We supply grounds-care dealers and contractors who look after large gardens with banks and kerbs.
We want a tracked robot lawn mower that works unattended, with a drive unit that can also carry other attachments.

1. Mow slopes of up to 30 degrees and hold there with the power off. Cross 40 mm kerbs. Don't rut damp turf.
2. Cut at least 450 mm in one pass on uneven ground. The machine sets its own cutting height, at least from 35 to 90 mm.
3. Travel at 0.6 m/s or more while mowing and run for 2 hours on a charge. Use 36 V, as our workshops do. Nobody should have to plug it in to charge.
4. Pass an 800 mm garden gate. Stay within 1,400 mm long, 600 mm high and 110 kg.
5. The mowing deck comes off without tools. The same mount must carry our heaviest planned attachment and raise it clear of level ground. It weighs 36 kg and is about as long as the deck.
6. Tow a 180 kg garden trailer on level ground. Our hitch is held by two M8 bolts, 50 mm apart.
7. Find its way without a buried wire, slow down for obstacles that it sees, and stop when it touches one.
8. Meet IEC 60335-2-107. The blades must stand still within 3 s of a stop command, a lifted deck or a loss of power.
9. Live outdoors all season in sun and rain, from -10 to 40 °C, protected to IP45.
10. We expect to sell 4,000 a year. The works cost should stay under 2,600 euros, with tooling spread over three years. Dealers must be able to change worn parts with hand tools.

## Design

**What the bank asks of the tracks**

I start with the slope. At the limits of the brief, 110 kg on 30 degrees pulls back with 110 x 9.81 x sin 30 = 540 N, or 270 N per track. Taken cautiously at the 110 mm tread radius, that is 30 N m at each sprocket, plus about 3 N m of rolling resistance.

A motor and planetary reducer in line with the sprocket would waste the least power. But the chassis is 274 mm wide inside, so each side has 137 mm, and a 400 W motor with its brake is already 150 mm long. I therefore lay each motor along the chassis and turn the corner with a 45:1 worm gearbox. At 60 % efficiency it gives 1.27 x 45 x 0.6 = 34 N m. 3,000 rpm becomes 67 rpm, and twelve lugs of 50.3 mm per turn make 0.67 m/s. A worm this efficient can be driven backward, so each motor has a spring-applied brake of 1.3 N m. That holds 58 N m at the sprocket without power.

The drive shaft is 20 mm C45 in two 6204 bearings, with a bush in the outer beam so that the sprocket is held on both sides. At the 72 N m peak, the largest circle left beside the keyway is 16.5 mm, which gives 82 MPa of torsion. Bending and fatigue at the keyway are still to be worked out.

The track runs on sprocket and idler alone, 377 mm apart. It is 130 mm wide, so 96 kg on both tracks averages 942 N / (2 x 377 x 130 mm²) = 9.6 kPa. Road wheels would spread the load better between the ends. I leave them out for cost. The higher pressure under the sprockets stays open: if damp turf ruts, road wheels must go in. The rubber is moulded round an aramid ply that keeps the lugs' pitch. Lugs side by side would need a collapsing core. I set the two rows half a pitch apart, so the two halves of the mould can reach between them. The cost aim decides this.

The idler's axle sits in a fork that slides: 35 mm forward to change a track, 5 mm back to take up stretch. Those 5 mm take up 10 mm of a 1,357 mm band, or 0.7 %.

**A deck that follows the ground**

A deck fixed rigidly to the core would be simplest. But the discs lie about 358 mm ahead of the sprockets, and 5 degrees of core pitch would move them by 358 x tan 5 = 31 mm. That ruins the cut. So the deck rides on two castors and floats: 4 degrees of roll each way, and 8 degrees down and 10 up in pitch. Pins in slots end both movements, so the core can also lift the deck.

The lift is a U-shaped frame of 4 mm S355 on two pivots, pushed at its foot by a self-locking 1,500 N actuator. The lever shrinks from 130 to 116 mm over 18 degrees, so the worst end gives 174 N m. The 36 kg attachment hangs up to 444 mm ahead of the pivot as it rises and needs 36 x 9.81 x 0.444 = 157 N m.

Four grooved pins on this frame enter the attachment's back plate, and two sliding tabs drop into the grooves. Bolts would need tools. With 36 kg hanging 334 mm ahead of the joint, the moment is 118 N m. Over 130 mm between the pin rows, that pulls each upper pin with about 450 N.

Balance is tight, so the 10 kg battery goes right at the tail. I estimate the centre of mass 25 mm behind the sprockets and 155 mm high with the deck on.

**Cutting without a gap**

One 450 mm disc would do the width. Two discs of 254 mm tip circle take only 350 mm of length, so the single disc would push a 24 kg deck some 50 mm forward and use up half of my 25 mm of balance. Two discs side by side would collide, or leave an uncut strip. I stagger them by 96 mm: 244 mm apart across, the cuts overlap by 10 mm, and the blades still pass each other by over 5 mm. The width is 244 + 254 = 498 mm.

Each disc has its own 150 W motor, 0.47 N m at 3,000 rpm, and five free-swinging blades that give way to a stone. A blade of about 4 g pulls on its screw with some 40 N. Both motors hang in die-cast cups on one steel carrier, which a lead screw moves along two rods from 30 to 102 mm of cut.

When power fails, a relay shorts the motors through resistors. A castor that leaves the ground drops 8 mm from its switch, which stops the discs. Skids reach to 20 mm above the ground beside the blades. A rear guard closes the rear, and a comb guards the middle of the front.

The bumpers are soft EPDM over hollow safety edges with 12 mm of overtravel. From 0.2 m/s, stopping in 12 mm takes 1.7 m/s², about 160 N on 96 kg. Every 10 ms of delay costs 2 mm, so the reaction time has to be worked out. From full speed it can't be done, so the cameras and ultrasonic sensors must slow the machine first.

**Sheet, shells and boards**

At 4,000 a year I cut, bend and weld the chassis and the deck's frame mostly from S355 sheet. A cast tub over half a metre long would need a large die for the same job. The shells are different. Thermoforming needs cheaper tools, but each shell would be trimmed by hand and have no screw bosses. Moulded ASA gives wells, bosses and colour in one shot and stands the sun. That asks for about 3 mm walls and drafted sides. The pan over the blades is PP, the sprockets are glass-filled nylon, and the shafts and hubs are turned.

Core and deck each need two three-phase bridges and one reversible output, so one drive board serves both. Each board sits under a gasketed lid with sealed cable entries and sheds heat into the plate below. Motors, gearboxes, actuator, castors, battery, cameras and satellite receivers' antennas are bought. A wireless receiver under the floor does the charging.

One keyed plug joins the deck to the core, and its leads have a loop that lets it come 120 mm out. The rear leads are tied to the chassis sides and leave through grommets. The motor leads have slack for the carrier's travel.

**Putting it together**

The welded chassis takes gear motors, battery bay and board tray from above and the shafts from the sides, then lift frame, tail, rails and pods. The top shell follows them and comes off alone. Each track unit builds outward, ending with a flat cover over the tension nut. The deck builds on its own frame and slides onto the pins. A blade is one screw. The battery lifts out under a hatch with two screws.

**Against the brief**

1. Slope: torque met on a straight climb, 34 N m against 29 at the finished 96 kg, and the brakes hold 58. At 110 kg it needs 33, too close on an assumed efficiency, so the gearbox's must be measured. Turning on the bank draws on the 72 N m peak; that and the grip are to be tested. Kerb: the core's belly is 50 mm up and the raised deck is higher. Halfway along the tracks a kerb's edge stands 40 / 2 = 20 mm above the line under the wheels, and 40 x (1 - 85 / 377) = 31 mm when it meets the lower wheel, 85 mm from the axle. Guard plates that ran straight from wheel to wheel would hang at 18 mm and strike it, so between the wheels they are cut back to the belly's height; the crossing is to be tested. Rutting: to be tested.
2. Width and height met: 498 mm, and 30 to 102 mm. The cut on uneven ground is to be tested.
3. Speed met at 0.67 m/s. The 36 V, 38.4 Ah pack allows 1,382 / 2 = 690 W on average, against 300 W for the discs and little for level driving. Run time and charging are to be tested; the pad that feeds the receiver isn't in the model yet.
4. Met: 1,270 x 686 x 512 mm and 96 kg.
5. Removal without tools: met. Carrying 36 kg: not shown yet. The actuator's 174 N m exceed 157 by a tenth, without friction and the lift frame's weight, and the frame's bending is to be calculated. Raising it clear: missed without ballast, and to be tested with it. It is 8 kg heavier than the deck with its coupling, and 8 x 438 exceeds 96 x 25 kg mm, so the core leans forward and the front stays down. About 5 kg over the deck is the limit. So a 5 kg steel weight, not yet in the model, must come with the attachment. It is bolted to the hitch plate with a spanner, in the trailer hitch's place, and its middle lies at least 490 mm behind the sprockets. Rising swings the load out from 438 to 444 + 5 = 449 mm ahead of the sprockets, so 1,104 + 36 x 11 = 1,500 kg mm are missing; 5 x 490 covers that by 950, or 9 mm at 96 + 8 + 5 = 109 kg. That is thin against my estimated 25 mm and the 110 kg allowed, so balance and weight are still to be checked on scales. Even the mowing deck stays down on a downhill beyond about 9 degrees.
6. Two M8 holes 50 mm apart: met. At a rolling resistance of a tenth, 180 kg needs 177 N of the tracks' 2 x 34 / 0.11 = 618 N; to be tested.
7. Two satellite antennas and cameras replace the wire; finding the way, slowing down and stopping are all to be tested. Only the deck has safety edges: the tail has none yet and needs one for backing up and turning.
8. Missed at the front; the rest is to be tested. I expect the discs to stand within 2 s. The weak spot is the front: the comb is 310 mm wide and ends 40 mm above the ground, while the lowest cut is 30. Outside it only the bumper guards, 69 mm up. A foot can get under there, so before release the comb must close the front from skid to skid and end below the lowest blades. The model doesn't have such a comb yet. Room for the castors, whose wheels swing 28 + 50 = 78 mm round their stems and reach the comb's line, has to be worked out, and the flow of grass tested. So must the foot of a bank: the comb hangs 106 mm ahead of where the castors touch the ground, and at 30 mm it digs in where the lawn turns up by more than about 16 degrees (30 / 106). There the core must stop the discs and lift the deck, a control I still have to work out. It can't lift the deck while it points down a bank that steep, so it must come down backward.
9. To be tested. The height motor's specification names no sealing yet and must.
10. Not costed: parts, labour and tooling over 12,000 machines must be added up before release. The track mould without a collapsing core, the missing road wheels, the shared drive board and the untooled sheet frames serve the aim. Hand tools: met for blades and tracks, to be tested for the pressed-in bushes.

design.py (build123d, millimetres) builds the pieces and their assembly, and ends with product, the parts list, where each made piece names the folder of its shop programs. Its other words: bodies: what moves as one, the first standing still; joins: how the copies of a body hold; joints: a tree, each at 0 in the pose drawn; stops: copies that meet at the end of a range; loops: pins that close a linkage; couples: gears, screws, belts and cables; rolls: how it runs on the floor; cables: drawn only; order: each copy with the way it comes from, and how far; show: about six seconds of the product at work; along: threaded on before the wire is fixed; slings: cloth or cord fast to two bodies; in_place: wound, tied or threaded where it sits; yearly: how many are made in a year; spec: the ratings, loads, sizes and flows of such a product; drives: what moves each axis; tools: tool points with their payload. Part 1 of 5:

FILE: design.py
"""Tracked modular robot lawn mower: a battery core on two rubber tracks, and a floating twin-disc mowing deck.

x points to the tail, y to the robot's right, z up; the sprocket axis lies at x = 0.
Shells and frames are drawn in the robot's frame, the pieces of a track unit about the sprocket axis, round pieces about z.
"""
import functools
import math

from build123d import *


def tan(degrees):
    return math.tan(math.radians(degrees))


def polar(radius, count, start=0):
    return [(radius * math.cos(a := math.radians(start + 360 * k / count)), radius * math.sin(a)) for k in range(count)]


def pairs(points):
    """Each (x, y, ...) on the right side, then each on the left."""
    return [(p[0], side * p[1], *p[2:]) for side in (1, -1) for p in points]


def whole(half, axis=1):
    """A closed outline from its half on one side of the centre line."""
    return [*half, *((*p[:axis], -p[axis], *p[axis + 1:]) for p in reversed(half) if p[axis])]


def oblong(u0, u1, v0, v1, radius=0):
    return [(u0, v0, radius), (u1, v0, radius), (u1, v1, radius), (u0, v1, radius)]


# ---------------------------------------------------------------- sizes

# Mouldings
WALL = 3  # walls
DRAFT = 1.5  # upright faces lean by this much
SEAM = 0.4  # gap between neighbouring shells
BOND, FLANGE, FLANGE_WIDTH, LED_BOARD = 0.1, 1.4, 3, 2
WELL_D, WELL_DRAFT = 9, 0.7
BOSS_D, BOSS_DRAFT, PILOT_D = 8.4, 0.6, 3.3
CLEAR = {3: 3.4, 4: 4.5, 5: 5.5, 6: 6.6, 8: 9, 10: 11}  # ISO 273 clearance holes
COARSE_M4 = 4.8  # ISO 273 coarse, for holes that lie far apart in a moulding
PITCHES = {3: 0.5, 4: 0.7, 5: 0.8, 6: 1, 8: 1.25, 10: 1.5}
THIN, SHEET, PLATE, THICK = 2, 3, 4, 6  # sheet thicknesses
CLINCH = {4: (5.4, 7.9, 2), 5: (6.4, 8.7, 2), 6: (8.7, 11, 4)}  # self-clinching nuts: hole, body, height; they take the screws where a sheet is thinner than the thread
SPACERS = {6: (6.4, 12, WALL), 8: (8.4, 13, WALL)}  # steel rings that carry a bolt's load through a plastic wall

# Tracks
AXLE_Z, WHEEL_R, TEETH, LUGS = 110, 94, 12, 27
PITCH_R, CORD, CORD_WIDTH, CORD_PROP = 96, 1.2, 116, (3, 45)  # the band keeps its length at its cord ply
LUG_PITCH = 2 * math.pi * PITCH_R / TEETH
WHEELBASE = (LUGS - TEETH) / 2 * LUG_PITCH
TRACK_Y, TRACK_WIDTH, BAND, TREAD_BARS, GROOVE, GROOVE_DRAFT, GROOVE_STEP = 218, 130, 9, 45, 2, 24, 7
LUG_GAP, LUG_HEIGHT, LUG_BASE, LUG_TIP, LUG_LENGTH, LUG_LEAN = 26, 17, 20, 7, 44, 15
STAGGER = 0.5  # of a pitch, between the two rows of lugs and of teeth alike: both rows drive, and the mould needs no collapsing core
COVER_Y, COVER_LENGTH, COVER_HEIGHT = 280, 486, 104
COVER_SCREWS = [(WHEELBASE / 2 + x, z) for x in (-128, 128) for z in (-35, 35)]

GUARD_R, BEAM_HALF, INNER_WEB, OUTER_WEB = 92, 48, 171, 262  # a web's inner face
INNER_BEAM_X, OUTER_BEAM_X = (-46, 420), (-30, 408)
FRAME_BOLTS, SPACER_D = [(x, z) for x in (140, 272) for z in (-30, 30)], 17
POSTS_X, POST_THICK, POST_HIGH, POST_SCREW_Z = (112, 205), 20, 50, 15
POST_LENGTH = OUTER_WEB - INNER_WEB - SHEET
BEAM_WINDOWS = [(70, 96), (128, 188), (218, 270)]
SLACK, TAKE_UP = 35, 5  # the idler goes forward to change a track, and back as the track stretches
FORK_X, FORK_WIDTH, FORK_HIGH, LIMITER_X = 262, 87.5, 40, 318
AXLE_D, AXLE_THREAD, IDLER_BEARING, SLEEVE_D, SLEEVE_LENGTH = 12, 10, (12, 32, 10), 17, 20.5
DISC_HALF, DISC_WALL = 12, 3.5  # sprocket and idler
IDLER_HUB_D, IDLER_HUB_BORE, IDLER_LIP, IDLER_PRESS = 38, 26, 2, 0.1
SHAFT_FIT, SEAT_FIT = 0.01, 0.02  # bearings are this tight on a shaft (k6) and in a seat (N7)
TOOTH, TOOTH_TOP, WEB_HALF = whole([(54, 10, 4), (WHEEL_R - 0.8, 11.5, 3)])[::-1], 26, 2
SPROCKET_SLEEVE = (6.5, 9, 2 * WEB_HALF, 13, 1)  # carries a bolt's load through the web: bore, outside, length, flange
HUB_D, HUB_LENGTH, HUB_FLANGE, HUB_FLANGE_D, HUB_BOLTS = 32, 36, 6, 66, polar(25, 4, 45)

# Track drive
SHAFT_D, COLLAR_D, SHAFT_Y, COLLAR_Y = 20, 25, (50, 266.8), (163, 200)
SHAFT_BEARING, SEAL, SEAL_SHOULDER_D, SEAL_RAMP = (20, 47, 14), (25, 40, 5), 36, (22.5, 3.5)  # the ramp is the 20 degree lead-in of DIN 3760
KEY, KEY_LENGTH, KEY_SEAT = 6, 28, 3.5  # DIN 6885 A
CIRCLIPS = {12: (11.5, 1), 16: (15.2, 1), 20: (19, 1.2), 25: (23.9, 1.2)}  # DIN 471: groove, thickness
HOUSING_Y, SPIGOT_D, HOUSING_FLANGE, HOUSING_FLANGE_D, NOSE_D, HOUSING_SCREWS = (135, 170), 62, 8, 88, 58, polar(37, 4, 45)
GEARBOX_Y, GEARBOX_HALF, WORM_Z, GEAR_RATIO, MOTOR_X, MOTOR_D, MOTOR_LENGTH = 89, 46, 40, 45, 56, 62, 150
BRAKE_SPAN, GLANDS_X = (108, 132), (28, 120)  # along the motor, from its face
MOTOR_SCREWS = [(y, WORM_Z + z) for y in (-29, 29) for z in (-29, 29)]
CAP_D, CAP_THICK, CAP_SCREWS = 30, 6, [(-5, 0), (5, 0)]

# Chassis
CHASSIS_Y, FLOOR_Z, LEDGE_Z, FRONT_X, REAR_X, TRAY_Z = 140, 58, 286, -58, 458, 205
INSIDE_Y, FLOOR_TOP = CHASSIS_Y - SHEET, FLOOR_Z + SHEET
SIDE = [(-61, 55, 8), (461, 55, 8), (461, 272, 0), (456, 272, 0), (456, 290, 0), (5, 290, 0), (5, 275, 0), (-28, 275, 6), (-61, 215, 6)]
LEDGE = [(5, 130), (5, 168, 3), (42, 212, 5), (163, 212, 3), (163, 157, 3), (372, 157, 3), (372, 175, 3), (411, 175, 1), (411, 203, 2), (422, 203, 2), (456, 170, 3), (456, 130)]
BULKHEAD_X, TRAY_X, TRAY_SCREWS, TRAY_HOLE = 245, (-56, 246), pairs([(-44, 100), (234, 100)]), (-5, 0)
GUARD = [(REAR_X, 133), (503, 133), (532, 106)]  # centre line in plan
GUARD_TOP, GUARD_SILL, GUARD_FOOT = 160, 114, (72, 94)
HITCH_Z, HITCH_HALF, HITCH_BOLTS = 98, (60, 45), pairs([(490, 25)])
DRAIN_D, DRAINS, BAY_DRAINS = 16, pairs([(-32, 30), (228, 120), (436, 60)]), pairs([(290, 22), (410, 22)])
TIE_X, TIE_Z, TIE_ROOM, TIE_BAND, REAR_HOLES = 290, (250, 264), 12, (4.8, 1.2), [(118, 250), (-118, 250)]
STUB = (388, 163)  # antenna of the long-range link; a stub under the tail frame's rim

# Supply and boards
BATTERY_X, BATTERY_Y, BATTERY_Z, BAY_SCREWS, BAY_HEIGHT = (277, 423), 112, (70, 308), pairs([(305, 70), (395, 70)]), 110
BATTERY_PLUG, STRAP_X, STRAP, STRAP_EYE_Y, STRAP_EYE = (305, -70), 350, (25, 1.6), 124.5, (40, 18)
FLEX_ANTENNA = oblong(120, 142, -48, 48, 2)  # 4G and Wi-Fi, under the roof of the top shell
RECEIVER_X, RECEIVER_SIZE, RECEIVER_SCREWS, RECEIVER_LEAD = 130, (220, 200, 8), pairs([(50, 25), (210, 25)]), (205, 0)
BOARD, BOARD_THICK, BOARD_CORNER, BOARD_HOLE, BOARD_RISE, BOARD_SCREWS = (160, 100), 2, 3, 3.2, 7, pairs([(-74, 44), (74, 44)])
LID, LID_FLANGE, LID_HEIGHT, LID_WALL, LID_SCREWS, LID_HOLES, GROMMET_D = (174, 114), (202, 126), 44, 2.5, pairs([(-94, 50), (94, 50)]), [(-58, 0), (58, 0)], 30
STANDOFF_THREAD = 4
GASKET_FREE, GASKET, LID_FOOT_D = 3, 2, 8  # a lid's feet stop it when the foam is squeezed by a third
GAP_PAD, GAP_PAD_Y = (100, 50, BOARD_RISE + 0.5), 10  # leads a board's heat into the plate under it
ENTRY_D, ENTRY_SEATS = 40, [*polar(12.5, 8), (0, 0)]
ENTRIES = [  # for the two sealed entries of each lid, the cable that each seat grips
    (3, 5, 3, 7, 7, 7, 3, 3, 7), (3, 4, 0, 0, 0, 0, 0, 3, 3),
    (3, 3, 7, 3, 4, 3, 3, 3, 3), (5, 6, 3, 3, 3, 3, 3, 6, 9),
    (3, 4, 4, 4, 5, 4, 3, 3, 4), (4, 4, 2, 3, 3, 3, 2, 4, 4),
]
PLUG_ROW, PLUG_HEIGHT, STUD_ROW, PHASES = -43.5, 8, 31.5, {"A": (-70, -49, -28), "B": (16, 37, 58)}
DRIVE_PLUGS = {  # where each plug's first pin stands on its board
    "36 V": (0, 43.5), "0 V": (0, STUD_ROW), "BRAKE A": (-43, -23), "BRAKE B": (-43, -15), "LIFT": (13, -29),
    "DC motor": (71, -29), "LINK": (-74, -14), "PAIR": (-74, -26), "BUTTON": (-74, -34), **{f"LAMP{k + 1}": (-63, -9 - 8.5 * k) for k in range(3)},
    **{bridge + phase: (x, STUD_ROW) for bridge, places in PHASES.items() for phase, x in zip("UVW", places)},
    **{name: (x, PLUG_ROW) for name, x in (("MOTOR A", -66), ("RAIN", -45.5), ("BUMP1", -35), ("BUMP2", -24.5), ("BUMP3", -14), ("FEEDBACK", -3.5), ("HOME", 11), ("SONAR1", 23.5), ("SONAR2", 36), ("MOTOR B", 48.5))},
}
MAIN_PLUGS = {
    "36 V": (-74, 27), "TAIL1": (-73, -10), "TAIL2": (-73, -19), "COIL": (-73, -28), "STOP": (-60, PLUG_ROW), "CORE": (52, PLUG_ROW), "RTK1": (15, 41.05), "RTK2": (77, 2.95), "RADIO": (73.5, -22),
    "DECK": (-1.4, PLUG_ROW), "REAR": (15.6, -37), "LEFT": (24.6, PLUG_ROW), "RIGHT": (33.6, -37),
    "BATTERY": (-46, PLUG_ROW), "CHARGER": (-32, PLUG_ROW), "RAIL": (-1, 26), "4G": (43, 23), "WIFI": (17.5, 22.5),
}
CONTACTOR, FUSE, SPEAKER_Z, POWER_BUTTON_Z = (-8, -70), (-8, 70), 212, 165

# Lift
LIFT_PIVOT, LIFT_RANGE, LIFT_Y, LIFT_TOP, LIFT_FOOT = (-5, 255), 18, 134.3, 315, 100
ACTUATOR_Z, ACTUATOR_X, ACTUATOR_EYE, ACTUATOR_PIN, ACTUATOR_CLOSED, ACTUATOR_STROKE = 125, (-82, 76), 20, 6, 155, 50
PIN_D, PIVOT_BUSH_FLANGE, LIFT_COLLAR, LIFT_GRIP = 12, (20, 1), 1.5, INSIDE_Y - LIFT_Y + PLATE + 0.3

# Top shell: corners (x, y, z, rounding) of the right half, ring by ring
TOP_RINGS = [
    [(-31, 143.5, 276, 3), (100, 143.5, 276, 90), (300, 143.5, 276, 90), (499, 143.5, 276, 70), (518, 0, 276, 66)],
    [(-29, 141, 368, 3), (100, 141, 377, 90), (300, 141.5, 353, 90), (497, 142, 325, 70), (516, 0, 334, 66)],
    [(-27, 117, 392, 3), (100, 117, 401, 90), (300, 117.5, 377, 90), (476, 118, 351, 54), (492, 0, 358, 56)],
    [(-25, 100, 425, 3), (100, 100, 425, 90), (300, 100, 425, 90), (460, 100, 425, 45), (475, 0, 425, 46)],
]
TOP_ROOF = [(-60, 394, 368), (90, 405, 377), (240, 397, 364), (390, 371, 347), (540, 335, 320)]  # x, z in the middle, z at the edge
BROW_RINGS = [
    [(-60, 136, 270, 3), (2, 80, 270, 14)],
    [(-60, 139, 386, 3), (5, 82, 386, 14)],
    [(-60, 176, 416, 3), (45, 96, 416, 20)],
]
ARCH = [(138, 260), (137, 364, 6), (80, 384, 60)]  # y, z: the module's cover swings through it
SPINE = [(20, 108, 0), (125, 66, 60), (420, 52, 10)]
KIDNEY = [(128, 124, 2), (190, 92, 60), (226, 96, 12), (240, 124, 3)]
HATCH_X, HATCH_Z = (252, 435), (350, 331)
GRIP_X, GRIP_Y, GRIP_Z, RIVET_NUT, RIVET_NUT_THREAD = (305, 410), 127, 323, (6, 10), 4.5
STRIP = [(-18, 129, 2), (70, 129, 8), (98, 137.8, 1), (-18, 137.8, 2)]
BEACON_X, BEACON_LENGTH, BEACON_WIDTH, BEACON_TOP, BEACON_FLUTES = 199, 54, 38, 413, 14
STOP_X, STOP_WIDTH, STOP_FLOOR, STOP_TRAVEL = 476, 52, 309, 4
STOP_SIDE = [(440, 320), (440, 374), (501, 359, 8), (520, 338), (520, 320)]
STOP_ENDS, STOP_RIM = (447, 513), (351, 333)
SWITCH_D, PLUNGER_D, STOP_BRACKET_Z, STOP_BRACKET, STOP_SCREW = 16, 12, 328, (467, 510, 18, 343.5), (12, 339.5)  # bracket: ends, half width, top
TOP_SCREWS = pairs([(195, 150), (412, 150)])  # between the pod and the rail, and in the tail frame's grip: the shell comes off alone
HATCH_OPENING, HATCH_TAPE = 3, (5, 3, 2)  # room round the battery; the foam tape's width, and its free and squeezed thickness

# Pods, rails and fairings
POD_Z, POD_TOP, POD_SLOPE = 275, 352, 0.27
POD_RINGS = [
    [(-27, 144, 265, 3), (41, 241, 265, 8), (205, 228, 265, 5), (208, 196, 265, 6), (171, 144, 265, 3)],
    [(-24, 145, 336, 3), (42.5, 239.5, 318, 8), (203.5, 226.5, 316, 5), (206, 196.5, 326, 6), (170, 145, 338, 3)],
    [(x, y, POD_TOP - POD_SLOPE * (y - 148), r) for x, y, r in ((16, 148, 3), (64, 228, 8), (192, 217, 5), (194, 196, 6), (161, 148, 3))],
]
POD_WINDOW = oblong(63, 132, 285, 314, 6)
POD_LENS_X, POD_LAMP_X, POD_EYE_Z = 79, 114, 300
POD_WELL, POD_BOSS, POD_BOSS_STEP = (132, 166), (52, 200), 18
ANTENNA_X, ANTENNA_Y, POST_Z, POST_D, ANTENNA_Z, ANTENNA_D, ANTENNA_TOP = 160, 199, 352, 24, 450, 28, 512
POST_FLOOR = 5  # the wall that a post is clamped to
RAIL_X = (166, 408)
RAIL_RINGS = [
    [(150, 223, 250, 1), (420, 211, 250, 1), (420, 179, 250, 1), (150, 182, 250, 1)],
    [(151, 222, 308, 1), (419, 210, 290, 1), (419, 180, 297, 1), (151, 183, 313, 1)],
    [(153, 212, 318, 1), (417, 200, 302, 1), (417, 184, 302, 1), (153, 187, 318, 1)],
]
RAIL_FOOT = (273, 259)
TUBE_Y, TUBE, TUBE_WALL, TUBE_X, RAIL_SCREWS_X = 196, 16, 1.5, (100, 420), (235, 345)
FAIRING = [(-94, 220, 2), (-84, 246, 4), (-38, 273, 6), (400, 273, 3), (405, 237, 3), (10, 238, 40), (-62, 232, 20)]
FAIRING_DEPTH, FAIRING_SCREWS = 9, [(-27, 252), (190, 255), (380, 255)]

# Tail
TAIL_TOP, TAIL_FOOT, TAIL_LIP = 303, 116, (13, 110)  # the lip under the door's notch: half width, height
TAIL_RINGS = [
    [(380, 212, 100, 2), (428, 210, 100, 14), (520, 135, 100, 10), (535, 60, 100, 12)],
    [(380, 212, 287, 2), (428, 210, 287, 14), (507, 135, 287, 10), (527, 60, 287, 12)],
    [(380, 187, 312, 2), (418, 185, 312, 10), (486, 121, 312, 8), (503, 54, 312, 10)],
]
TAIL_END = [(*TAIL_LIP, 0), (TAIL_LIP[0] + 8, TAIL_FOOT, 0), (103, TAIL_FOOT, 8), (150, 240, 30), (176, 259, 30), (230, 259, 0), (230, TAIL_TOP, 0)]  # y, z
TAIL_ARCH = [(370, 320), (RAIL_X[1] + SEAM, 320), (RAIL_X[1] + SEAM, 255), (440, 255), (447, 240), (463, 222), (475, 165), (479, 90), (370, 90)]
SHIELD = [(90, 125, 6), (138, 245, 8), (119, 275, 8)]
DOOR = [(125, 100, 0), (125, 134, 0), (64, 192, 14)]
TAIL_LAMP = [(146, 256, 6), (134, 281, 5), (203, 281, 2), (184, 265.5, 6)]
REAR_WINDOW, REAR_EYES, REAR_EYE_D = oblong(-33, 33, 286, 295, 2), [(-24, 290.5), (24, 290.5)], 6
TAIL_SCREWS = [(y, z) for y in (-80, 80) for z in (170, 250)]
COVER_PEGS, PEG_D, PEG_GROMMET_D, DOOR_MAGNETS = [(-45, 235), (45, 235)], 4.4, 10, [(-45, 170), (45, 170)]
TAIL_SEAT_X, NOTCH = 510, oblong(-13, 13, 110, 141, 2)

# Coupling
PLATE_X, BOX_X, BOX_Y, BOX_TOP = -104, -135, 135, 325
NECK_COVER_RINGS = [
    [(-142, 154, 268, 5), (-75, 154, 268, 2), (-73, 134, 268, 2), (2, 134, 268, 4)],
    [(-140, 152, 344, 5), (-77, 152, 344, 2), (-75, 132, 351, 2), (0, 132, 351, 4)],
    [(-134, 84, 372, 5), (-79, 84, 372, 2), (-76, 82, 372, 1), (-6, 82, 372, 4)],
]
NECK_COVER_RIM, HANDLE_X, HANDLE_Y, HANDLE_D, HANDLE_TOP = 278, -92, 50, 16, 392
HANDLE_WELL, HANDLE_FLOOR = oblong(-114, -74, -68, 68, 12), 334

LOCK_Y, LOCK_PINS_Z, LOCK_TRAVEL, LOCK_GUIDES_Z, LOCK_PIN_D, LOCK_GROOVE_D = 108, (140, 270), 20, (185, 225), 16, 10
LOCK_X, LOCK_GROOVE, LOCK_PILOT_D, LOCK_PULL = PLATE_X - PLATE, (3.6, 7.9), 11, (357, 26, 16)  # the finger slot: height, length, width
LOCK_SLOT, LOCK_NOTCH = oblong(-116, -105, 86, 144, 3), oblong(-110, -84, LOCK_Y - 13, LOCK_Y + 13, 8)  # a finger reaches a tab through the notch
SOCKET, SOCKET_D = (-72, 270), 24  # y, z
BOOT_SCREWS_Y, BOOT_X, BOOT_Y, BOOT_DROP, BOOT_WALL, BOOT_STRIP = (-60, 0, 60), (-228, -118), 104, 175, 1.6, (11, 150)
BOX_GROMMET_D = 22

# Float
FLOAT_Z, ROLL, ROLL_D, ROLL_BOLTS, ROLL_STOP_Z, ROLL_HOUSING_X = 200, 4, 25, polar(26, 4, 45), 285, (-137, -84)
YOKE_X, YOKE_Y, YOKE_BEND, PITCH_X, PITCH, PITCH_STOP_Z, RIB_Y = -143, 63, 10, -178, (-8, 10), 255, 64.5

# Deck
DECK_FRONT, DECK_REAR, DECK_Y, FRONT_R, REAR_R = -709, -168, 315, 137, 72
SKIRT_Z, SPLIT_Z, FRAME_Z, SHELL_TOP = 78, 117, 158, 263
FRAME_TOP = FRAME_Z + SHEET


def deck_ring(front, side, rear, heights, roundings=(FRONT_R, REAR_R)):
    return [(front, side, heights[0], roundings[0]), (-480, side, heights[1], 40), (rear, side, heights[2], roundings[1])]


SHELL_RINGS = [
    deck_ring(DECK_FRONT - 0.5, DECK_Y + 0.5, DECK_REAR + 0.5, (107, 107, 107)),
    deck_ring(DECK_FRONT + 0.7, DECK_Y - 1, DECK_REAR - 1, (131, 139, 139)),
    deck_ring(-700, 308, -174, (141, 148, 148), (131, 67)),
    deck_ring(-669, 295, -189, (150, 157, 157), (122, 58)),
    deck_ring(-663, 290, -194, (210, 236, 241), (120, 56)),
    [(-612, 192, SHELL_TOP, 62), (-480, 211, SHELL_TOP, 40), (-212, 250, SHELL_TOP, 48)],
]
PAN_GATE = (-410, 0)
PAN_SKIRT, PAN_DOME, PAN_DRAFT = whole([(DECK_FRONT, DECK_Y, FRONT_R), (DECK_REAR, DECK_Y, REAR_R)]), whole([(-658, 286, 114), (-199, 286, 50)]), 3
BAY = [(-259, 330, 0), (-259, 290, 8), (-276, 258, 10), (-497, 223, 30), (-549, 286, 6), (-549, 330, 0)]
BEAD, BEAD_HIGH = (7, 17), 1  # a raised band runs round each surround, so far from it
SKID_X, SKID_Y, SKID_FOOT_Y, SKID_Z = -375, (253, 280), 240, 20  # the foot lies under the blades' lowest plane
SKID_SIDE = [(120, 160), (120, 112), (168, 76, 4), (168, 64, 4), (150, 34), (150, 10)]  # half of its side view, from its middle
REAR_GUARD, REAR_GUARD_Z, REAR_GUARD_LAP = [(-250, 275.5), (-200, 275.5), (-159, 234.5)], (66, 88), 30  # centre line in plan; its top at the ends and in the middle
COMB_X, COMB_Y, COMB_Z, COMB_TEETH, COMB_GAP = -686, 155, (40, 58), 11, 20  # lets grass in and keeps toes out
GRIP_WINDOW = [(-488, 150), (-307, 150), (-308, 203, 3), (-487, 203, 3)]
SURROUND_WELLS, SKID_SCREWS = [(-283, 274), (-510, 272)], [(SKID_X + x, 264) for x in (-65, 0, 65)]
SHELL_OPENING = [(-548, 120, 15), (-466, 146, 10), (-446, 172, 20), (-412, 188, 20), (-246, 188, 10), (-246, 120, 5), (-150, 120, 0)]
SHELL_WELLS = pairs([(-480, 172)])
CORNER_SONAR, CORNER_R, BEZEL, BEZEL_HIGH = ((-605.7, 276.1, 188), 30.6, 5.5), 121, oblong(-16, 16, -15, 15, 10), 2.5  # place, turn and lean of the wall there
SERVICE_PORT, PORT_R, PORT_D, FLAP, FLAP_THICK = ((-236, -292.4, 180), 192, 3.8), 58, 16, oblong(-16, 16, -19, 19, 2), 1.5
PANEL_X, PANEL_Y, PANEL_Z, PANEL_WELLS = -627, 166, 152, pairs([(-643, 105)])
CAMERA_BROW = [
    [(-663.9, 84, 195, 3), (-629, 84, 195, 3)],
    [(-659, 56, 237, 3), (-630, 54, 240, 3)],
    [(-655, 51, 240, 3), (-631, 49, 252, 3)],
]
FRONT_WINDOW = whole([(64, 211, 2), (50, 231, 3)], 0)
HEADLAMP = [(33, 169, 1.5), (143, 167, 5), (143, 194, 5), (68, 194, 8)]
HOOD_RINGS = [
    [(-597, 179, 253, 55), (-430, 204, 253, 100), (-227, 235, 253, 45)],
    [(-596, 178, 276, 55), (-430, 203, 279, 100), (-228, 234, 282, 45)],
    [(-591, 172, 283, 52), (-430, 197, 286, 100), (-233, 228, 289, 42)],
    [(-579, 128, 300, 34), (-430, 150, 316, 100), (-248, 166, 326, 34)],
    [(-568, 99, 317, 20), (-430, 121, 349, 100), (-260, 134, 365, 24)],
    [(-552, 84, 334, 14), (-430, 92, 378, 100), (-288, 104, 393, 14)],
    [(-540, 70, 420, 10), (-430, 76, 420, 90), (-300, 88, 420, 10)],
]
HOOD_ROOF = [(-605, 308, 300), (-505, 342, 334), (-405, 368, 360), (-305, 382, 374), (-205, 384, 376)]
NECK_RINGS = [
    [(-275, 138, 253, 3), (-201, 138, 253, 6)],
    [(-275, 128, 344, 3), (-206, 128, 344, 6)],
    [(-274, 119, 354, 3), (-213, 119, 354, 6)],
]
NECK_ARCH = whole([(120, 150, 0), (116, 340, 8)], 0)
SONAR_POCKET, SONAR_FLOOR, SONAR_Y, SONAR_Z = [(-500, 118, 5), (-500, 166, 8), (-565, 166, 20), (-605, 140, 0), (-605, 118, 0)], 286, 133, 299
HOOD_WELLS, TRIM_SCREWS = pairs([(-436, 186), (-566, 150)]), pairs([(-587, 66)])
TRIM = whole([(96, 240, 0), (96, 278, 3), (70, 312, 8)], 0)
BUMPER_Z, BUMPER_R, BUMPER_OUT, BUMPER_IN, BUMPER_SPLIT, BUMPER_END = 85, 16, 28, 17, 175, 200
BUMPER_WALL, BUMPER_SEAT, BUMPER_FRONT_SCREWS = 2.7, 72, [(DECK_FRONT + 10, y) for y in (-120, 0, 120)]
BUMPER_SIDE_SCREWS = [*((DECK_FRONT + FRONT_R + x, DECK_Y - FRONT_R + y) for x, y in polar(FRONT_R - 10, 1, 135)), (-520, DECK_Y - 10), (-380, DECK_Y - 10), (-250, DECK_Y - 10), (DECK_REAR - 10, 220)]
BUMPER_RIBS, BUMPER_RIB_PITCH = (-560, -248), 8
EDGE_SECTION, EDGE_WALL, EDGE_Z, EDGE_SET_BACK, LEAD_HOLE = (20, 14), 2, 86, 2, 6  # the hollow safety edge: depth and height
FRONT_LEAD, SIDE_LEAD = (DECK_FRONT + 8, 60), (-561, DECK_Y - 8)
CAMERA_EYES, RAIN_X = (-32, 32), -640

# Cutting gear
CUT_HEIGHT, CUT_RANGE = 60, (30, 102)
CARRIER_X, CARRIER_Z, CARRIER_R = -335, CUT_HEIGHT + 170, 58
CUTTER_X, CUTTER_STAGGER, CUTTER_Y = -358, 96, 122  # the cuts overlap by 10; the corners of swung blades pass each other by 5
CUTTERS = [(CUTTER_X - side * CUTTER_STAGGER / 2, side * CUTTER_Y) for side in (1, -1)]
RODS, ROD_D, BUSH_LENGTH, BUSH_SCREWS, NUT_SCREWS = [(CARRIER_X - 45, -40), (CARRIER_X + 45, 40)], 12, 57, polar(16, 4, 45), polar(11, 2, 90)
BRIDGE_Z = CARRIER_Z + CUT_RANGE[1] - CUT_HEIGHT + PLATE + BUSH_LENGTH
STOP_SLEEVE = CARRIER_Z + CUT_RANGE[0] - CUT_HEIGHT - FRAME_TOP
HEIGHT_MOTOR_SCREWS, HOME_SWITCH, HOME_TOP, LEAD = pairs([(CARRIER_X - 14, 14), (CARRIER_X + 28, 14)]), (CARRIER_X - 28, 12), 8, 2
CUP_D, CUP_DEPTH, CUP_DRAFT, CUP_SCREWS, CUTTER_SCREWS, CUP_HOLE = 84, 138, 1.3, polar(52, 4, 45), polar(26, 4), 94
CUTTER_D = 70
CUP_Z = CARRIER_Z - CUP_DEPTH
DISC_R, DISH, DISC_SCREWS, DISC_HUB_D, DISC_HUB_HIGH, DISC_SPIGOT = 104, 11, polar(13, 4, 45), 40, 18, 14
BLADES, BLADE_R, BLADE, BLADE_HOLE, BLADE_HEEL, BLADE_BEVEL = 5, 96, (40, 18, 0.8), 6.4, 9, 20
DISC_Z = CUT_HEIGHT + 1
CASTORS, CASTOR_D, CASTOR_TRAIL, CASTOR_TOP = pairs([(-608, 198)]), 100, 28, 126
STEM_D, STEM_BUSH, SOCKET_TOP, SOCKET_DS, CASTOR_DROP = 16, (18, 11, 24, 1), 185, (28, 24), 8  # a castor that leaves the ground drops from its lift switch
LIFT_SWITCHES, LIFT_SWITCH_LENGTH, LIFT_SWITCH_GAP = [(x + 23, y) for x, y in CASTORS], 45, 1
BRAKE_RELAY, BRAKE_RESISTORS, RELAY_EARS, RESISTOR_EARS = (-305, 135), [(-268, 135), (-246, 135)], 64, 40
RIB = [(-612, FRAME_TOP), (-204, FRAME_TOP), (-157, 186, 12), (-157, 264, 20), (-203, BOX_TOP - SHEET), (-238, BOX_TOP - SHEET), (-250, 191, 20), (-560, 191, 40), (-612, 172)]
FRAME_WINDOWS = [*(oblong(x0, x1, *sorted((side * y0, side * y1)), 12) for x0, x1, y0, y1 in ((-590, -495, 85, 165), (-470, -230, 205, 235)) for side in (1, -1)), oblong(-470, -375, -185, -85, 12)]
BOARD_PLACES = [(122, -66, TRAY_Z + SHEET), (-528, 0, FRAME_TOP), (122, 66, TRAY_Z + SHEET)]  # core drive, deck drive, main

# ---------------------------------------------------------------- shapes that many pieces use

UP, DOWN, RIGHT, LEFT, AFT, AHEAD = (0, 0, 1), (0, 0, -1), (0, 1, 0), (0, -1, 0), (1, 0, 0), (-1, 0, 0)
ON_BASE = (Align.CENTER, Align.CENTER, Align.MIN)
HANGING = (Align.CENTER, Align.CENTER, Align.MAX)
SIDE_VIEW = Plane.XZ  # sketch in (x, z); its normal is -y
END_VIEW = Plane.YZ  # sketch in (y, z); its normal is +x
CUT, KEEP = Mode.SUBTRACT, Mode.INTERSECT


def seats(points, way=UP):
    """Places whose z axis points along way: the head of a screw lies on that side."""
    return [Plane(p, x_dir=RIGHT if way[0] else AFT, z_dir=way).location for p in points]


def level(points, z, way=UP):
    return seats([(x, y, z) for x, y in points], way)


def far_side(places, thickness=SHEET):
    """The seats of the nuts behind a sheet that has these seats on its face."""
    return [at * Pos(0, 0, -thickness) * Rot(180, 0, 0) for at in places]


def outline(points):
    """A face from corners (u, v) or (u, v, radius)."""
    corners, ends, edges = [Vector(p[0], p[1]) for p in points], [], []
    for k, p in enumerate(points):
        here = corners[k]
        back, on = (corners[k - 1] - here).normalized(), (corners[(k + 1) % len(points)] - here).normalized()
        radius, half = p[2] if len(p) > 2 else 0, math.radians(back.get_angle(on)) / 2
        ends.append((here + back * radius / math.tan(half), here + on * radius / math.tan(half)))
        if radius:
            edges.append(Edge.make_three_point_arc(ends[-1][0], here + (back + on).normalized() * (radius / math.sin(half) - radius), ends[-1][1]))
    edges += [Edge.make_line(a[1], b[0]) for a, b in zip(ends, ends[1:] + ends[:1]) if (a[1] - b[0]).length > 1e-6]
    face = Face(Wire(edges))
    return face if face.normal_at().Z > 0 else -face


def grown(points, by):
    """The outline with each side moved outward."""
    turn = math.copysign(1, sum(a[0] * b[1] - a[1] * b[0] for a, b in zip(points, points[1:] + points[:1])))
    moved = []
    for a, p, b in zip(points[-1:] + points[:-1], points, points[1:] + points[:1]):
        m, n = (Vector(q[1] - o[1], o[0] - q[0]).normalized() * turn for o, q in ((a, p), (p, b)))
        step = (m + n) * (by / (1 + m.dot(n)))
        radius = p[2] if len(p) > 2 else 0
        moved.append((p[0] + step.X, p[1] + step.Y, radius and max(radius + by * turn * math.copysign(1, m.cross(n).Z), 0.4)))
    return moved


def tapered(points, start, end, draft=0, at=Plane.XY, grow=0):
    """A prism on the outline from start to end along the plane's normal; it narrows toward end by the draft."""
    foot = grown(list(points), grow)
    base = at * outline(foot).translate((0, 0, start))
    if not draft:
        return Solid.extrude(base, at.z_dir * (end - start))
    head = at * outline(grown(foot, -abs(end - start) * tan(draft))).translate((0, 0, end))
    return Solid.make_loft([base.outer_wire(), head.outer_wire()], ruled=True)


def block(x0, x1, y0, y1, z0, z1):
    return Solid.make_box(x1 - x0, y1 - y0, z1 - z0, Plane((x0, y0, z0)))


def peg(seat, d, length, draft=0):
    """A round peg that stands on the seat, narrowing by the draft."""
    if not draft:
        return Solid.make_cylinder(d / 2, length, Plane(seat))
    return Solid.make_cone(d / 2, d / 2 - length * tan(draft), length, Plane(seat))


def lead_in(seat, d, deep=0.5):
    """The chamfer at the mouth of a bore, as a tool; the seat looks out of the bore."""
    return peg(seat * Rot(180, 0, 0), d + 2 * deep, deep, 45)


def wells(places, depth, inset=0, d=WELL_D):
    """Screw wells as tools; each place is the underside of a well's floor."""
    return [peg(at * Pos(0, 0, WALL - inset), d + 2 * inset, depth + 2 * inset, -WELL_DRAFT) for at in places]


def bosses(places, length):
    """Bosses for thread-forming screws; each place is a boss's end face and looks at the screw's head."""
    return [peg(at * Rot(180, 0, 0), BOSS_D, length, -BOSS_DRAFT) for at in places]


def pilots(places, depth, draft=BOSS_DRAFT / 2):
    return [peg(at * Rot(180, 0, 0), PILOT_D, depth, draft) for at in places]


def folded(path, t, radius=None):
    """The section of sheet t thick that is bent along this centre line; the inner radius is t, unless it is given."""
    sides, inner = [], radius or t
    for side in (1, -1):
        row = []
        for k, p in enumerate(path):
            normals = [Vector(b[1] - a[1], a[0] - b[0]).normalized() * side for a, b in zip(path, path[1:])][max(k - 1, 0):k + 1]
            m, n = normals[0], normals[-1]
            step = (m + n) * (t / 2 / (1 + m.dot(n)))
            row.append((p[0] + step.X, p[1] + step.Y, 0 if len(normals) == 1 else inner + t if m.cross(n).Z * side > 0 else inner))
        sides.append(row)
    return sides[0] + sides[1][::-1]


def sunk(rings, inset):
    """The corners of a cage, moved inward square to the faces that meet at each; the first ring moves down instead."""
    moved, count = [], len(rings[0])
    for i, ring in enumerate(rings):
        row = []
        for j, p in enumerate(ring):
            along = [p - ring[j - 1], ring[(j + 1) % count] - p]
            rising = [b[j] - a[j] for a, b in zip(rings, rings[1:])][max(i - 1, 0):i + 1]
            wanted = [(a.cross(r).normalized(), -inset) for a in along for r in rising]
            if i in (0, len(rings) - 1):
                cap = sum((a.cross(b) for a, b in zip(ring, ring[1:] + ring[:1])), Vector()).normalized()
                wanted.append((cap, -inset))
            step = Vector()
            for _ in range(40):
                for normal, distance in wanted:
                    step += normal * (0.5 * (distance - normal.dot(step)))
            row.append(p + step + wanted[-1][0] * (wanted[-1][1] - wanted[-1][0].dot(step)) * (i in (0, len(rings) - 1)))
        moved.append(row)
    return moved


def cage(rings, inset=0, blends=None):
    """A solid over rings of corners (x, y, z, rounding), from the bottom up; the first and last ring are flat.
    blends rounds the edge along a ring; inset gives the same body that far inside."""
    if sum(a[0] * b[1] - a[1] * b[0] for a, b in zip(rings[0], rings[0][1:] + rings[0][:1])) < 0:
        rings = [ring[::-1] for ring in rings]
    drawn = [[Vector(p[:3]) for p in ring] for ring in rings]
    count, nets, weights = len(drawn[0]), [], []
    for ring, corners in zip(rings, sunk(drawn, inset) if inset else drawn):
        net = []
        for j, p in enumerate(corners):
            back, on = corners[j - 1] - p, corners[(j + 1) % count] - p
            half = math.atan2(on.cross(back).Z, -on.dot(back)) / 2
            reach = max(ring[j][3] - inset * math.tan(half), 0.5)
            net += [p + back.normalized() * reach, p, p + on.normalized() * reach]
            weights.append(math.cos(half))
        nets.append(net)
    bands, low = [], nets[0]
    for i in range(1, len(nets)):
        if reach := (blends or {}).get(i):
            below, above = ([p + (q - p) * min(reach / (q - p).length, 0.45) for p, q in zip(nets[i], nets[k])] for k in (i - 1, i + 1))
            bands, low = bands + [[low, below], [below, nets[i], above]], above
        else:
            bands, low = bands + [[low, nets[i]]], nets[i]
    faces = []
    for j in range(count):
        corner, side = slice(3 * j, 3 * j + 3), (3 * j + 2, (3 * j + 3) % (3 * count))
        for band in bands:
            faces.append(Face.make_bezier_surface([net[corner] for net in band], [[1, weights[j], 1]] * len(band)))
            faces.append(Face.make_bezier_surface([[net[k] for k in side] for net in band]))
    for net in (nets[0], nets[-1]):
        rim = [edge for j in range(count) for edge in (Edge.make_bezier(*net[3 * j:3 * j + 3], weights=[1, weights[j], 1]), Edge.make_line(net[3 * j + 2], net[(3 * j + 3) % (3 * count)]))]
        faces.append(Face(Wire(rim)))
    return Solid(Shell(faces)).fix()


def roof(rows, half_width, inset=0):
    """All that lies under a crowned top; rows are (x, height in the middle, height at the edges)."""
    sections = []
    for x, middle, edge in rows:
        a, b = (x, -half_width, edge - inset), (x, half_width, edge - inset)
        sections.append(Wire([Edge.make_three_point_arc(a, (x, 0, middle - inset), b), *Wire.make_polygon([b, (x, half_width, 0), (x, -half_width, 0), a], close=False).edges()]))
    return Solid.make_loft(sections)


def layer(body, outer, inner, patch):
    """What lies inside the patch, between two depths under a body's skin."""
    return (body(outer) & patch) - body(inner)


def lens(body, window):
    """A flush lens for a window in a shell, with a flange that is bonded behind the wall."""
    with BuildPart() as part:
        add(layer(body, WALL + BOND, WALL + FLANGE, window(FLANGE_WIDTH)))
        add(layer(body, 0, WALL + FLANGE / 2, window(-BOND)))
    return part.part


def led_board(body, window):
    """The lamp module that is bonded behind a lens."""
    return layer(body, WALL + FLANGE + BOND, WALL + FLANGE + LED_BOARD, window(-1))


def mirrored(make):
    with BuildPart() as part:
        add(make().mirror(Plane.XZ))
    return part.part


# ---------------------------------------------------------------- outer bodies; inset gives the same body that far under its skin


@functools.cache
def top_body(inset=0):
    sides = cage([whole(ring) for ring in TOP_RINGS], inset)
    scoop = cage([whole(ring) for ring in BROW_RINGS], -inset)
    return (sides & roof(TOP_ROOF, 150, inset)) - scoop


def hatch_room(grow=0):
    (x0, x1), (z0, z1) = HATCH_X, HATCH_Z
    return tapered([(x0, z0), (x1, z1), (x1 + 1.1, 430), (x0 - 0.9, 430)], -160, 160, at=SIDE_VIEW, grow=grow)


@functools.cache
def top_skin(inset=0):
    """The top shell with the seat of the hatch, the two grips and the recess of the stop button."""
    grips = [tapered(oblong(*GRIP_X, *sorted((side * GRIP_Y, side * 170)), 4), GRIP_Z - inset, 400, -DRAFT, grow=inset) for side in (1, -1)]
    stop = tapered(oblong(STOP_ENDS[0] - 1, 540, -STOP_WIDTH / 2 - 1, STOP_WIDTH / 2 + 1, 4), STOP_FLOOR - inset, 400, -1, grow=inset)
    return top_body(inset).cut(hatch_room(inset) - top_body(inset + WALL + SEAM)).cut(*grips, stop)


@functools.cache
def pod_body(inset=0):
    return cage(POD_RINGS, inset, {1: 5})


@functools.cache
def pod_skin(inset=0):
    foot = Pos(ANTENNA_X, ANTENNA_Y, POST_Z - 30)
    mound = Solid.make_cone(26 - 1.1 * inset, 15 - 0.45 * inset, 30 - inset * POST_FLOOR / WALL, Plane(foot))
    return pod_body(inset).fuse(mound).cut(*wells(level([POD_WELL], LEDGE_Z), 80, inset))


@functools.cache
def rail_body(inset=0):
    return cage(RAIL_RINGS, inset)


@functools.cache
def tail_sides(inset=0):
    return cage([whole(ring) for ring in TAIL_RINGS], inset)


@functools.cache
def tail_body(inset=0):
    return tail_sides(inset) & tapered(whole(TAIL_END, 0), 540, 360, -0.8, END_VIEW, -inset)


def shield(grow=0):
    return tapered(whole(SHIELD, 0), 490, 545, -DRAFT, END_VIEW, grow)


@functools.cache
def tail_skin(inset=0):
    """The tail frame with the recess that its cover lies in, and its wells."""
    deep = wells(seats([(REAR_X, y, z) for y, z in TAIL_SCREWS], AFT), 90, inset)
    shallow = wells(seats([(TAIL_SEAT_X - WALL, y, z) for y, z in COVER_PEGS + DOOR_MAGNETS], AFT), 40, inset, 15)
    button = wells(seats([(TAIL_SEAT_X - WALL, 0, POWER_BUTTON_Z)], AFT), 40, inset, 26)
    return tail_body(inset).cut(shield(inset) - tail_sides(inset + WALL + SEAM)).cut(*deep, *shallow, *button)


@functools.cache
def fairing_skin(inset=0):
    plate = tapered(FAIRING, -CHASSIS_Y + 1 + inset, -CHASSIS_Y - FAIRING_DEPTH + inset, 8, SIDE_VIEW, -inset)
    return plate.cut(*wells(seats([(x, CHASSIS_Y, z) for x, z in FAIRING_SCREWS], RIGHT), 20, inset))


@functools.cache
def neck_cover_skin(inset=0):
    body = cage([whole(ring) for ring in NECK_COVER_RINGS], inset)
    return body - tapered(HANDLE_WELL, HANDLE_FLOOR - inset, 400, -4, grow=inset)


@functools.cache
def shell_body(inset=0):
    return cage([whole(ring) for ring in SHELL_RINGS], inset, {4: 5})


def bay(grow=0, side=1):
    return tapered([(x, side * y, r) for x, y, r in BAY], FRAME_TOP + WALL - grow, 290, -DRAFT, grow=grow)


@functools.cache
def shell_skin(inset=0):
    return shell_body(inset).cut(bay(inset), bay(inset, -1), *wells(level(SHELL_WELLS, FRAME_TOP), 120, inset))


def panel_room(grow=0):
    return tapered(oblong(-690, PANEL_X, -PANEL_Y, PANEL_Y, 10), PANEL_Z - grow, 290, -1, grow=grow)


@functools.cache
def panel_body(inset=0):
    return (shell_body(inset) & panel_room(6)) + cage([whole(ring) for ring in CAMERA_BROW], inset)


@functools.cache
def hood_body(inset=0):
    return cage([whole(ring) for ring in HOOD_RINGS], inset, {3: 30, 4: 5}) & roof(HOOD_ROOF, 245, inset * 1.04)


@functools.cache
def hood_skin(inset=0):
    pockets = [tapered([(x, side * y, r) for x, y, r in SONAR_POCKET], SONAR_FLOOR - inset, 380, -3, grow=inset) for side in (1, -1)]
    body = hood_body(inset) + cage([whole(ring) for ring in NECK_RINGS], inset)
    return body.cut(*pockets).cut(*wells(level(HOOD_WELLS, SHELL_TOP), 70, inset))


def trim_room(grow=0):
    return tapered(TRIM, -555, -610, 0, END_VIEW, grow)


@functools.cache
def pan_body(inset=0):
    return tapered(PAN_SKIRT, SPLIT_Z - inset, SKIRT_Z - 10, -PAN_DRAFT, grow=-inset) + tapered(PAN_DOME, FRAME_Z - inset, SKIRT_Z, -PAN_DRAFT, grow=-inset)


@functools.cache
def stop_cap_body(inset=0):
    plan = tapered(oblong(*STOP_ENDS, -STOP_WIDTH / 2, STOP_WIDTH / 2, 6), 325, 380, 1, grow=-inset)
    return plan & tapered(STOP_SIDE, -40, 40, at=SIDE_VIEW, grow=-inset)


def beacon_ring(z, less):
    a, b = BEACON_LENGTH / 2, BEACON_WIDTH / 2
    return whole([(BEACON_X - a + less, 8 - less / 2, z, 1), (BEACON_X - 14 + less / 2, b - less, z, 1), (BEACON_X + 14 - less / 2, b - less, z, 1), (BEACON_X + a - less, 8 - less / 2, z, 1)])


@functools.cache
def beacon_body(inset=0):
    return cage([beacon_ring(385, -0.5), beacon_ring(BEACON_TOP - 4, 0), beacon_ring(BEACON_TOP, 4)], inset)


@functools.cache
def lid_body(inset=0):
    return tapered(oblong(-LID[0] / 2, LID[0] / 2, -LID[1] / 2, LID[1] / 2, 7), -inset, LID_HEIGHT - inset, DRAFT, grow=-inset)


@functools.cache
def battery_bay_body(inset=0):
    return tapered(oblong(*BATTERY_X, -BATTERY_Y, BATTERY_Y, 8), FLOOR_TOP + inset, FLOOR_TOP + BAY_HEIGHT + inset, -1, grow=WALL + 0.4 - inset)


# Windows, as tools that may be grown


def strip_window(grow=0, side=1):
    return tapered([(x, side * y, r) for x, y, r in STRIP], 360, 400, 1, grow=grow + 0.3)


def pod_window(grow=0):
    return tapered(POD_WINDOW, -215, -260, at=SIDE_VIEW, grow=grow)


def tail_lamp_window(grow=0, side=1):
    return tapered([(side * y, z, r) for y, z, r in TAIL_LAMP], 415, 530, 0.7 if grow < FLANGE_WIDTH else 0, END_VIEW, grow)


def rear_window(grow=0):
    return tapered(REAR_WINDOW, 508, 540, 1 if grow < FLANGE_WIDTH else 0, END_VIEW, grow)


def front_window(grow=0):
    return tapered(FRONT_WINDOW, -645, -680, at=END_VIEW, grow=grow)


def headlamp_window(grow=0, side=1):
    return tapered([(side * y, z, r) for y, z, r in HEADLAMP], -655, -690, at=END_VIEW, grow=grow)


def door_room(grow=0):
    return tapered(whole(DOOR, 0), 480, 545, at=END_VIEW, grow=grow)


def below(z):
    return block(-800, 600, -400, 400, z - 200, z)


def across(points):
    """A tool with this side view, right across the robot."""
    return tapered(points, -400, 400, at=SIDE_VIEW)

# ---------------------------------------------------------------- track unit: about the sprocket axis, y outward

OUTWARD = Plane(origin=(0, 0, 0), x_dir=AFT, z_dir=RIGHT).location  # turns a round piece's z to y


def along_y(points, y, way=RIGHT):
    return seats([(x, y, z) for x, z in points], way)


def along_x(points, x, way=AFT):
    return seats([(x, y, z) for y, z in points], way)


def sideways(points, y, outward=1):
    """Seats at this distance from the middle, on the right and then on the left."""
    return [seat for side in (1, -1) for seat in along_y(points, side * y, (0, side * outward, 0))]


def on_track(s):
    """The place on the inside of the track, s along its cord from the top of the sprocket: z points out through the tread."""
    turn = math.pi * PITCH_R
    lap, s = divmod(s, turn + WHEELBASE)
    place = Rot(0, -math.degrees(min(s, turn) / PITCH_R), 0) * Pos(min(turn - s, 0), 0, WHEEL_R)
    return Pos(WHEELBASE, 0, 0) * Rot(0, 180, 0) * place if lap % 2 else place


TREAD = AXLE_Z - WHEEL_R
BAR_PITCH = LUGS * LUG_PITCH / TREAD_BARS
STUD_Y, STUD_D, STUD_DEPTH, DIMPLE_Y = 48, 5, 6, 30

STUDS = [on_track((k + 0.5) * BAR_PITCH) * Pos(0, side * STUD_Y, TREAD - STUD_DEPTH) for k in range(TREAD_BARS) for side in (1, -1)]


def lug_rows(pitches):
    """Places in the outer row and in the inner one, so many pitches from the top of the sprocket."""
    return [[on_track((k + row * STAGGER) * LUG_PITCH) * Rot(0, 0, 180 * row) for k in pitches] for row in (0, 1)]


LUG_ROWS = lug_rows([k + 0.5 for k in range(LUGS)])


def lug_section(y, high, base, tip, lean):
    """One end of a drive lug; its root lies inside the band."""
    return Wire.make_polygon([(x, y - z * tan(lean), z) for x, z in whole([(base / 2, 1.2), (base / 2, 0.6), (tip / 2, -high)], 0)])


def make_track_cord():
    # Moulded into the track
    with BuildPart() as ply:
        with BuildSketch(SIDE_VIEW):
            with Locations((WHEELBASE / 2, 0)):
                SlotCenterToCenter(WHEELBASE, 2 * PITCH_R + CORD)
                SlotCenterToCenter(WHEELBASE, 2 * PITCH_R - CORD, mode=CUT)
        extrude(amount=CORD_WIDTH / 2, both=True)
    return ply.part


def make_track():
    half, shoulder = TRACK_WIDTH / 2, TRACK_WIDTH / 6
    zigzag = [(0, -half - 2), (0, -shoulder - 4), (GROOVE_STEP, -shoulder + 4), (GROOVE_STEP, shoulder - 4), (0, shoulder + 4), (0, half + 2)]
    groove = tapered([(x + GROOVE / 2, y) for x, y in zigzag] + [(x - GROOVE / 2, y) for x, y in zigzag[::-1]], BAND, TREAD + 2, -GROOVE_DRAFT)
    drive_lug = Solid.make_loft([lug_section(LUG_GAP / 2, LUG_HEIGHT, LUG_BASE, LUG_TIP, LUG_LEAN), lug_section(LUG_GAP / 2 + LUG_LENGTH, 2, LUG_BASE / 2, LUG_TIP / 2, 0)])
    with BuildPart() as track:
        with BuildSketch(SIDE_VIEW):
            with Locations((WHEELBASE / 2, 0)):
                SlotCenterToCenter(WHEELBASE, 2 * AXLE_Z)
        extrude(amount=half, both=True)
        chamfer(track.edges().filter_by(Axis.Y, reverse=True), 4)
        with BuildSketch(SIDE_VIEW):
            with Locations((WHEELBASE / 2, 0)):
                SlotCenterToCenter(WHEELBASE, 2 * WHEEL_R)
        extrude(amount=half, both=True, mode=CUT)
        add([at * drive_lug for row in LUG_ROWS for at in row])
        prop = block(-CORD_PROP[0] / 2, CORD_PROP[0] / 2, CORD_PROP[1], half, -1, PITCH_R - WHEEL_R)  # left by a rib that centres the ply in the mould
        add(make_track_cord(), mode=CUT)
        add([at * prop for row in lug_rows(range(2, LUGS, 2)) for at in row], mode=CUT)
        dimples = [peg(Pos(0, side * DIMPLE_Y, TREAD - 3), 6, 4, -20) for side in (1, -1)]
        add([peg(at, STUD_D, STUD_DEPTH + 1) for at in STUDS], mode=CUT)
        add([on_track(k * BAR_PITCH) * groove for k in range(TREAD_BARS)] + [on_track((k + 0.5) * BAR_PITCH) * dimple for k in range(TREAD_BARS) for dimple in dimples], mode=CUT)
    return track.part


def make_sprocket():
    turns = [360 * k / TEETH for k in range(TEETH)]
    with BuildPart() as sprocket:
        add(peg(Pos(), 2 * WHEEL_R, DISC_HALF, 1))
        add(peg(Pos(0, 0, WEB_HALF), 2 * (WHEEL_R - DISC_WALL), DISC_HALF, -1), mode=CUT)
        add([tapered(TOOTH, 0, TOOTH_TOP, 1.2).rotate(Axis.Z, turn) for turn in turns])
        add([tapered(TOOTH, WEB_HALF, TOOTH_TOP + 1, -0.8, grow=-DISC_WALL).rotate(Axis.Z, turn) for turn in turns], mode=CUT)
        add(sprocket.part.mirror(Plane.XY).rotate(Axis.Z, STAGGER * 360 / TEETH))
        Hole(HUB_D / 2 + 0.15)
        with Locations(*HUB_BOLTS):
            Hole(SPROCKET_SLEEVE[1] / 2 + 0.15)
    return sprocket.part


IDLER_HUB_END = SLEEVE_LENGTH / 2 + IDLER_BEARING[2]


def make_idler_half():
    # Two halves are pressed onto the hub and welded into one wheel; their lips close over its ends
    seat, top, under, hub = (IDLER_HUB_D - IDLER_PRESS) / 2, IDLER_HUB_END + IDLER_LIP, DISC_HALF - DISC_WALL, IDLER_HUB_D / 2 + DISC_WALL
    with BuildPart() as half:
        with BuildSketch(Plane.XZ):
            Polygon((seat, IDLER_HUB_END), (seat - IDLER_LIP, IDLER_HUB_END), (seat - IDLER_LIP, top), (hub, top), (hub + 0.2, DISC_HALF), (WHEEL_R - 0.2, DISC_HALF), (WHEEL_R, 0), (WHEEL_R - 3, 0),
                    (WHEEL_R - 3.3, under), (hub - 0.3, under), (hub - 0.5, 0), (seat + 0.3, 0), (seat, SLEEVE_LENGTH / 2), align=None)
        revolve(axis=Axis.Z)
        add([tapered(oblong(hub - 1.5, WHEEL_R - 2, -1.2, 1.2), under + 0.5, 0, 1).rotate(Axis.Z, 360 * k / TEETH) for k in range(TEETH)])
    return half.part


def make_guard_plate():
    # Between the wheels it ends level with the belly, so that a kerb passes under it
    belly = FLOOR_Z - RECEIVER_SIZE[2] - AXLE_Z
    with BuildPart() as plate:
        with BuildSketch(SIDE_VIEW.offset(-CHASSIS_Y)):
            with Locations((WHEELBASE / 2, 0)):
                SlotCenterToCenter(WHEELBASE, 2 * GUARD_R)
            with Locations((WHEELBASE / 2, GUARD_R - 10)):
                with GridLocations(75, 0, 5, 1):
                    SlotOverall(40, 5, mode=CUT)
            add(outline([(8, belly - 40), (WHEELBASE - 8, belly - 40), (WHEELBASE - 70, belly, 8), (70, belly, 8)]), mode=CUT)
            Circle(SPIGOT_D / 2 + 0.25, mode=CUT)
            with Locations(*HOUSING_SCREWS):
                Circle(CLEAR[6] / 2, mode=CUT)
            with Locations(*FRAME_BOLTS):
                Circle(CLEAR[8] / 2, mode=CUT)
        extrude(amount=-THIN)
    return plate.part


POST_SCREWS = [(x, z) for x in POSTS_X for z in (-POST_SCREW_Z, POST_SCREW_Z)]


def channel(web, edge, ends):
    """A beam along x, with its web at y = web and its flanges reaching to y = edge."""
    middle, flange = web + SHEET / 2, BEAM_HALF - SHEET / 2
    return tapered(folded([(edge, -flange), (middle, -flange), (middle, flange), (edge, flange)], SHEET), *ends, at=END_VIEW)


def make_inner_beam():
    # The inner side of a track frame
    with BuildPart() as beam:
        add(channel(INNER_WEB, CHASSIS_Y + THIN, INNER_BEAM_X))
        with BuildSketch(SIDE_VIEW.offset(-INNER_WEB)):
            Circle(COLLAR_D / 2 + 3)
            with Locations((WHEELBASE + (TAKE_UP - SLACK) / 2, 0)):
                SlotCenterToCenter(SLACK + TAKE_UP + 4, AXLE_D + 0.5)
            with Locations((168, 0)):
                RectangleRounded(34, 30, 5)
            with Locations(*FRAME_BOLTS):
                Circle(CLEAR[8] / 2)
            with Locations(*POST_SCREWS):
                Circle(CLEAR[6] / 2)
        extrude(amount=-SHEET, mode=CUT)
    return beam.part


def make_outer_beam():
    with BuildPart() as beam:
        add(channel(OUTER_WEB, COVER_Y, OUTER_BEAM_X))
        with BuildSketch(SIDE_VIEW.offset(-OUTER_WEB)):
            Circle(SHAFT_D / 2 + 1.5)  # bush seat, reamed
            for x0, x1 in BEAM_WINDOWS:
                with Locations(((x0 + x1) / 2, 0)):
                    RectangleRounded(x1 - x0, 52, 5)
            with Locations((LIMITER_X + (TAKE_UP - SLACK) / 2, 0)):
                SlotCenterToCenter(SLACK + TAKE_UP - 0.3, CLEAR[5])
            with Locations((OUTER_BEAM_X[1], 0)):
                SlotCenterToCenter(2 * (OUTER_BEAM_X[1] - WHEELBASE + SLACK + 2), AXLE_D + 0.5)
            with Locations(*POST_SCREWS):
                Circle(CLEAR[6] / 2)
            with Locations(*COVER_SCREWS):
                Circle(CLINCH[4][0] / 2)
        extrude(amount=-SHEET, mode=CUT)
    return beam.part


def make_side_cover():
    with BuildPart() as cover:
        with BuildSketch(SIDE_VIEW.offset(-COVER_Y)):
            with Locations((WHEELBASE / 2, 0)):
                SlotOverall(COVER_LENGTH, COVER_HEIGHT)
            with Locations(*COVER_SCREWS):
                Circle(CLEAR[4] / 2, mode=CUT)
        extrude(amount=-THIN)
    return cover.part


def tapped(seat, d, deep):
    """A blind tapped hole as a tool: the thread, then three pitches of core hole and the drill's point."""
    pitch = PITCHES[d]
    core, end = (d - pitch) / 2, -deep - 3 * pitch
    section = Plane.XZ * outline([(0, 0), (d / 2, 0), (d / 2, -deep), (core, -deep), (core, end), (0, end - core * tan(31))])
    return seat * Solid.revolve(section, 360, Axis.Z)


POST_THREAD = 15
POST_HOLES = [seat for side in (1, -1) for seat in along_y([(0, -POST_SCREW_Z), (0, POST_SCREW_Z)], side * POST_LENGTH / 2, (0, side, 0))]


def make_track_post():
    # Spaces the two beams; the rear one takes the tension screw
    with BuildPart() as post:
        Box(POST_THICK, POST_LENGTH, POST_HIGH)
        add([tapped(seat, 6, POST_THREAD) for seat in POST_HOLES], mode=CUT)
        with Locations(*along_x([(0, 0)], 0)):
            Hole(8 / 2)  # takes the tension screw
    return post.part


FORK_END, FORK_HOLES = WHEELBASE + 18, (AXLE_D + 0.3, 8.4)


def make_tension_fork():
    leg, end = (FORK_WIDTH - SHEET) / 2, FORK_END
    with BuildPart() as fork:
        add(tapered(folded([(end, -leg), (FORK_X + SHEET / 2, -leg), (FORK_X + SHEET / 2, leg), (end, leg)], SHEET), -FORK_HIGH / 2, FORK_HIGH / 2))
        with Locations(*along_y([(WHEELBASE, 0)], 0)):
            Hole(FORK_HOLES[0] / 2)
        with Locations(*along_y([(LIMITER_X, 0)], leg)):
            Hole(CLINCH[5][0] / 2, SHEET)
        with Locations(*along_x([(0, 0)], FORK_X)):
            Hole(FORK_HOLES[1] / 2, 2 * SHEET)
    return fork.part


def turned(profile):
    """A round piece about z from its half section (radius, z)."""
    with BuildPart() as piece:
        with BuildSketch(Plane.XZ):
            Polygon(*profile, align=None)
        revolve(axis=Axis.Z)
    return piece.part


def stepped(steps, bore=0, edge=0.5):
    """The half section of a shaft with steps (diameter, from, to), chamfered at both ends; it tapers where two steps don't meet."""
    points = [(d / 2, z) for d, z0, z1 in steps for z in sorted({z0, z1})]
    (r0, z0), (r1, z1) = points[0], points[-1]
    return [(bore / 2, z0), (r0 - edge, z0), (r0, z0 + edge), *points[1:-1], (r1, z1 - edge), (r1 - edge, z1), (bore / 2, z1)]


def grooved(d, start, end, clips):
    """Steps of a shaft with DIN 471 grooves that begin at each of clips."""
    groove, thick = CIRCLIPS[d]
    marks = [start, *(z for clip in clips for z in (clip, clip + thick + 0.1)), end]
    return [(groove if k % 2 else d, a, b) for k, (a, b) in enumerate(zip(marks, marks[1:]))]


KEY_SOCKET = (5, 5, 7)  # across flats, depth, and depth of the drilled hole
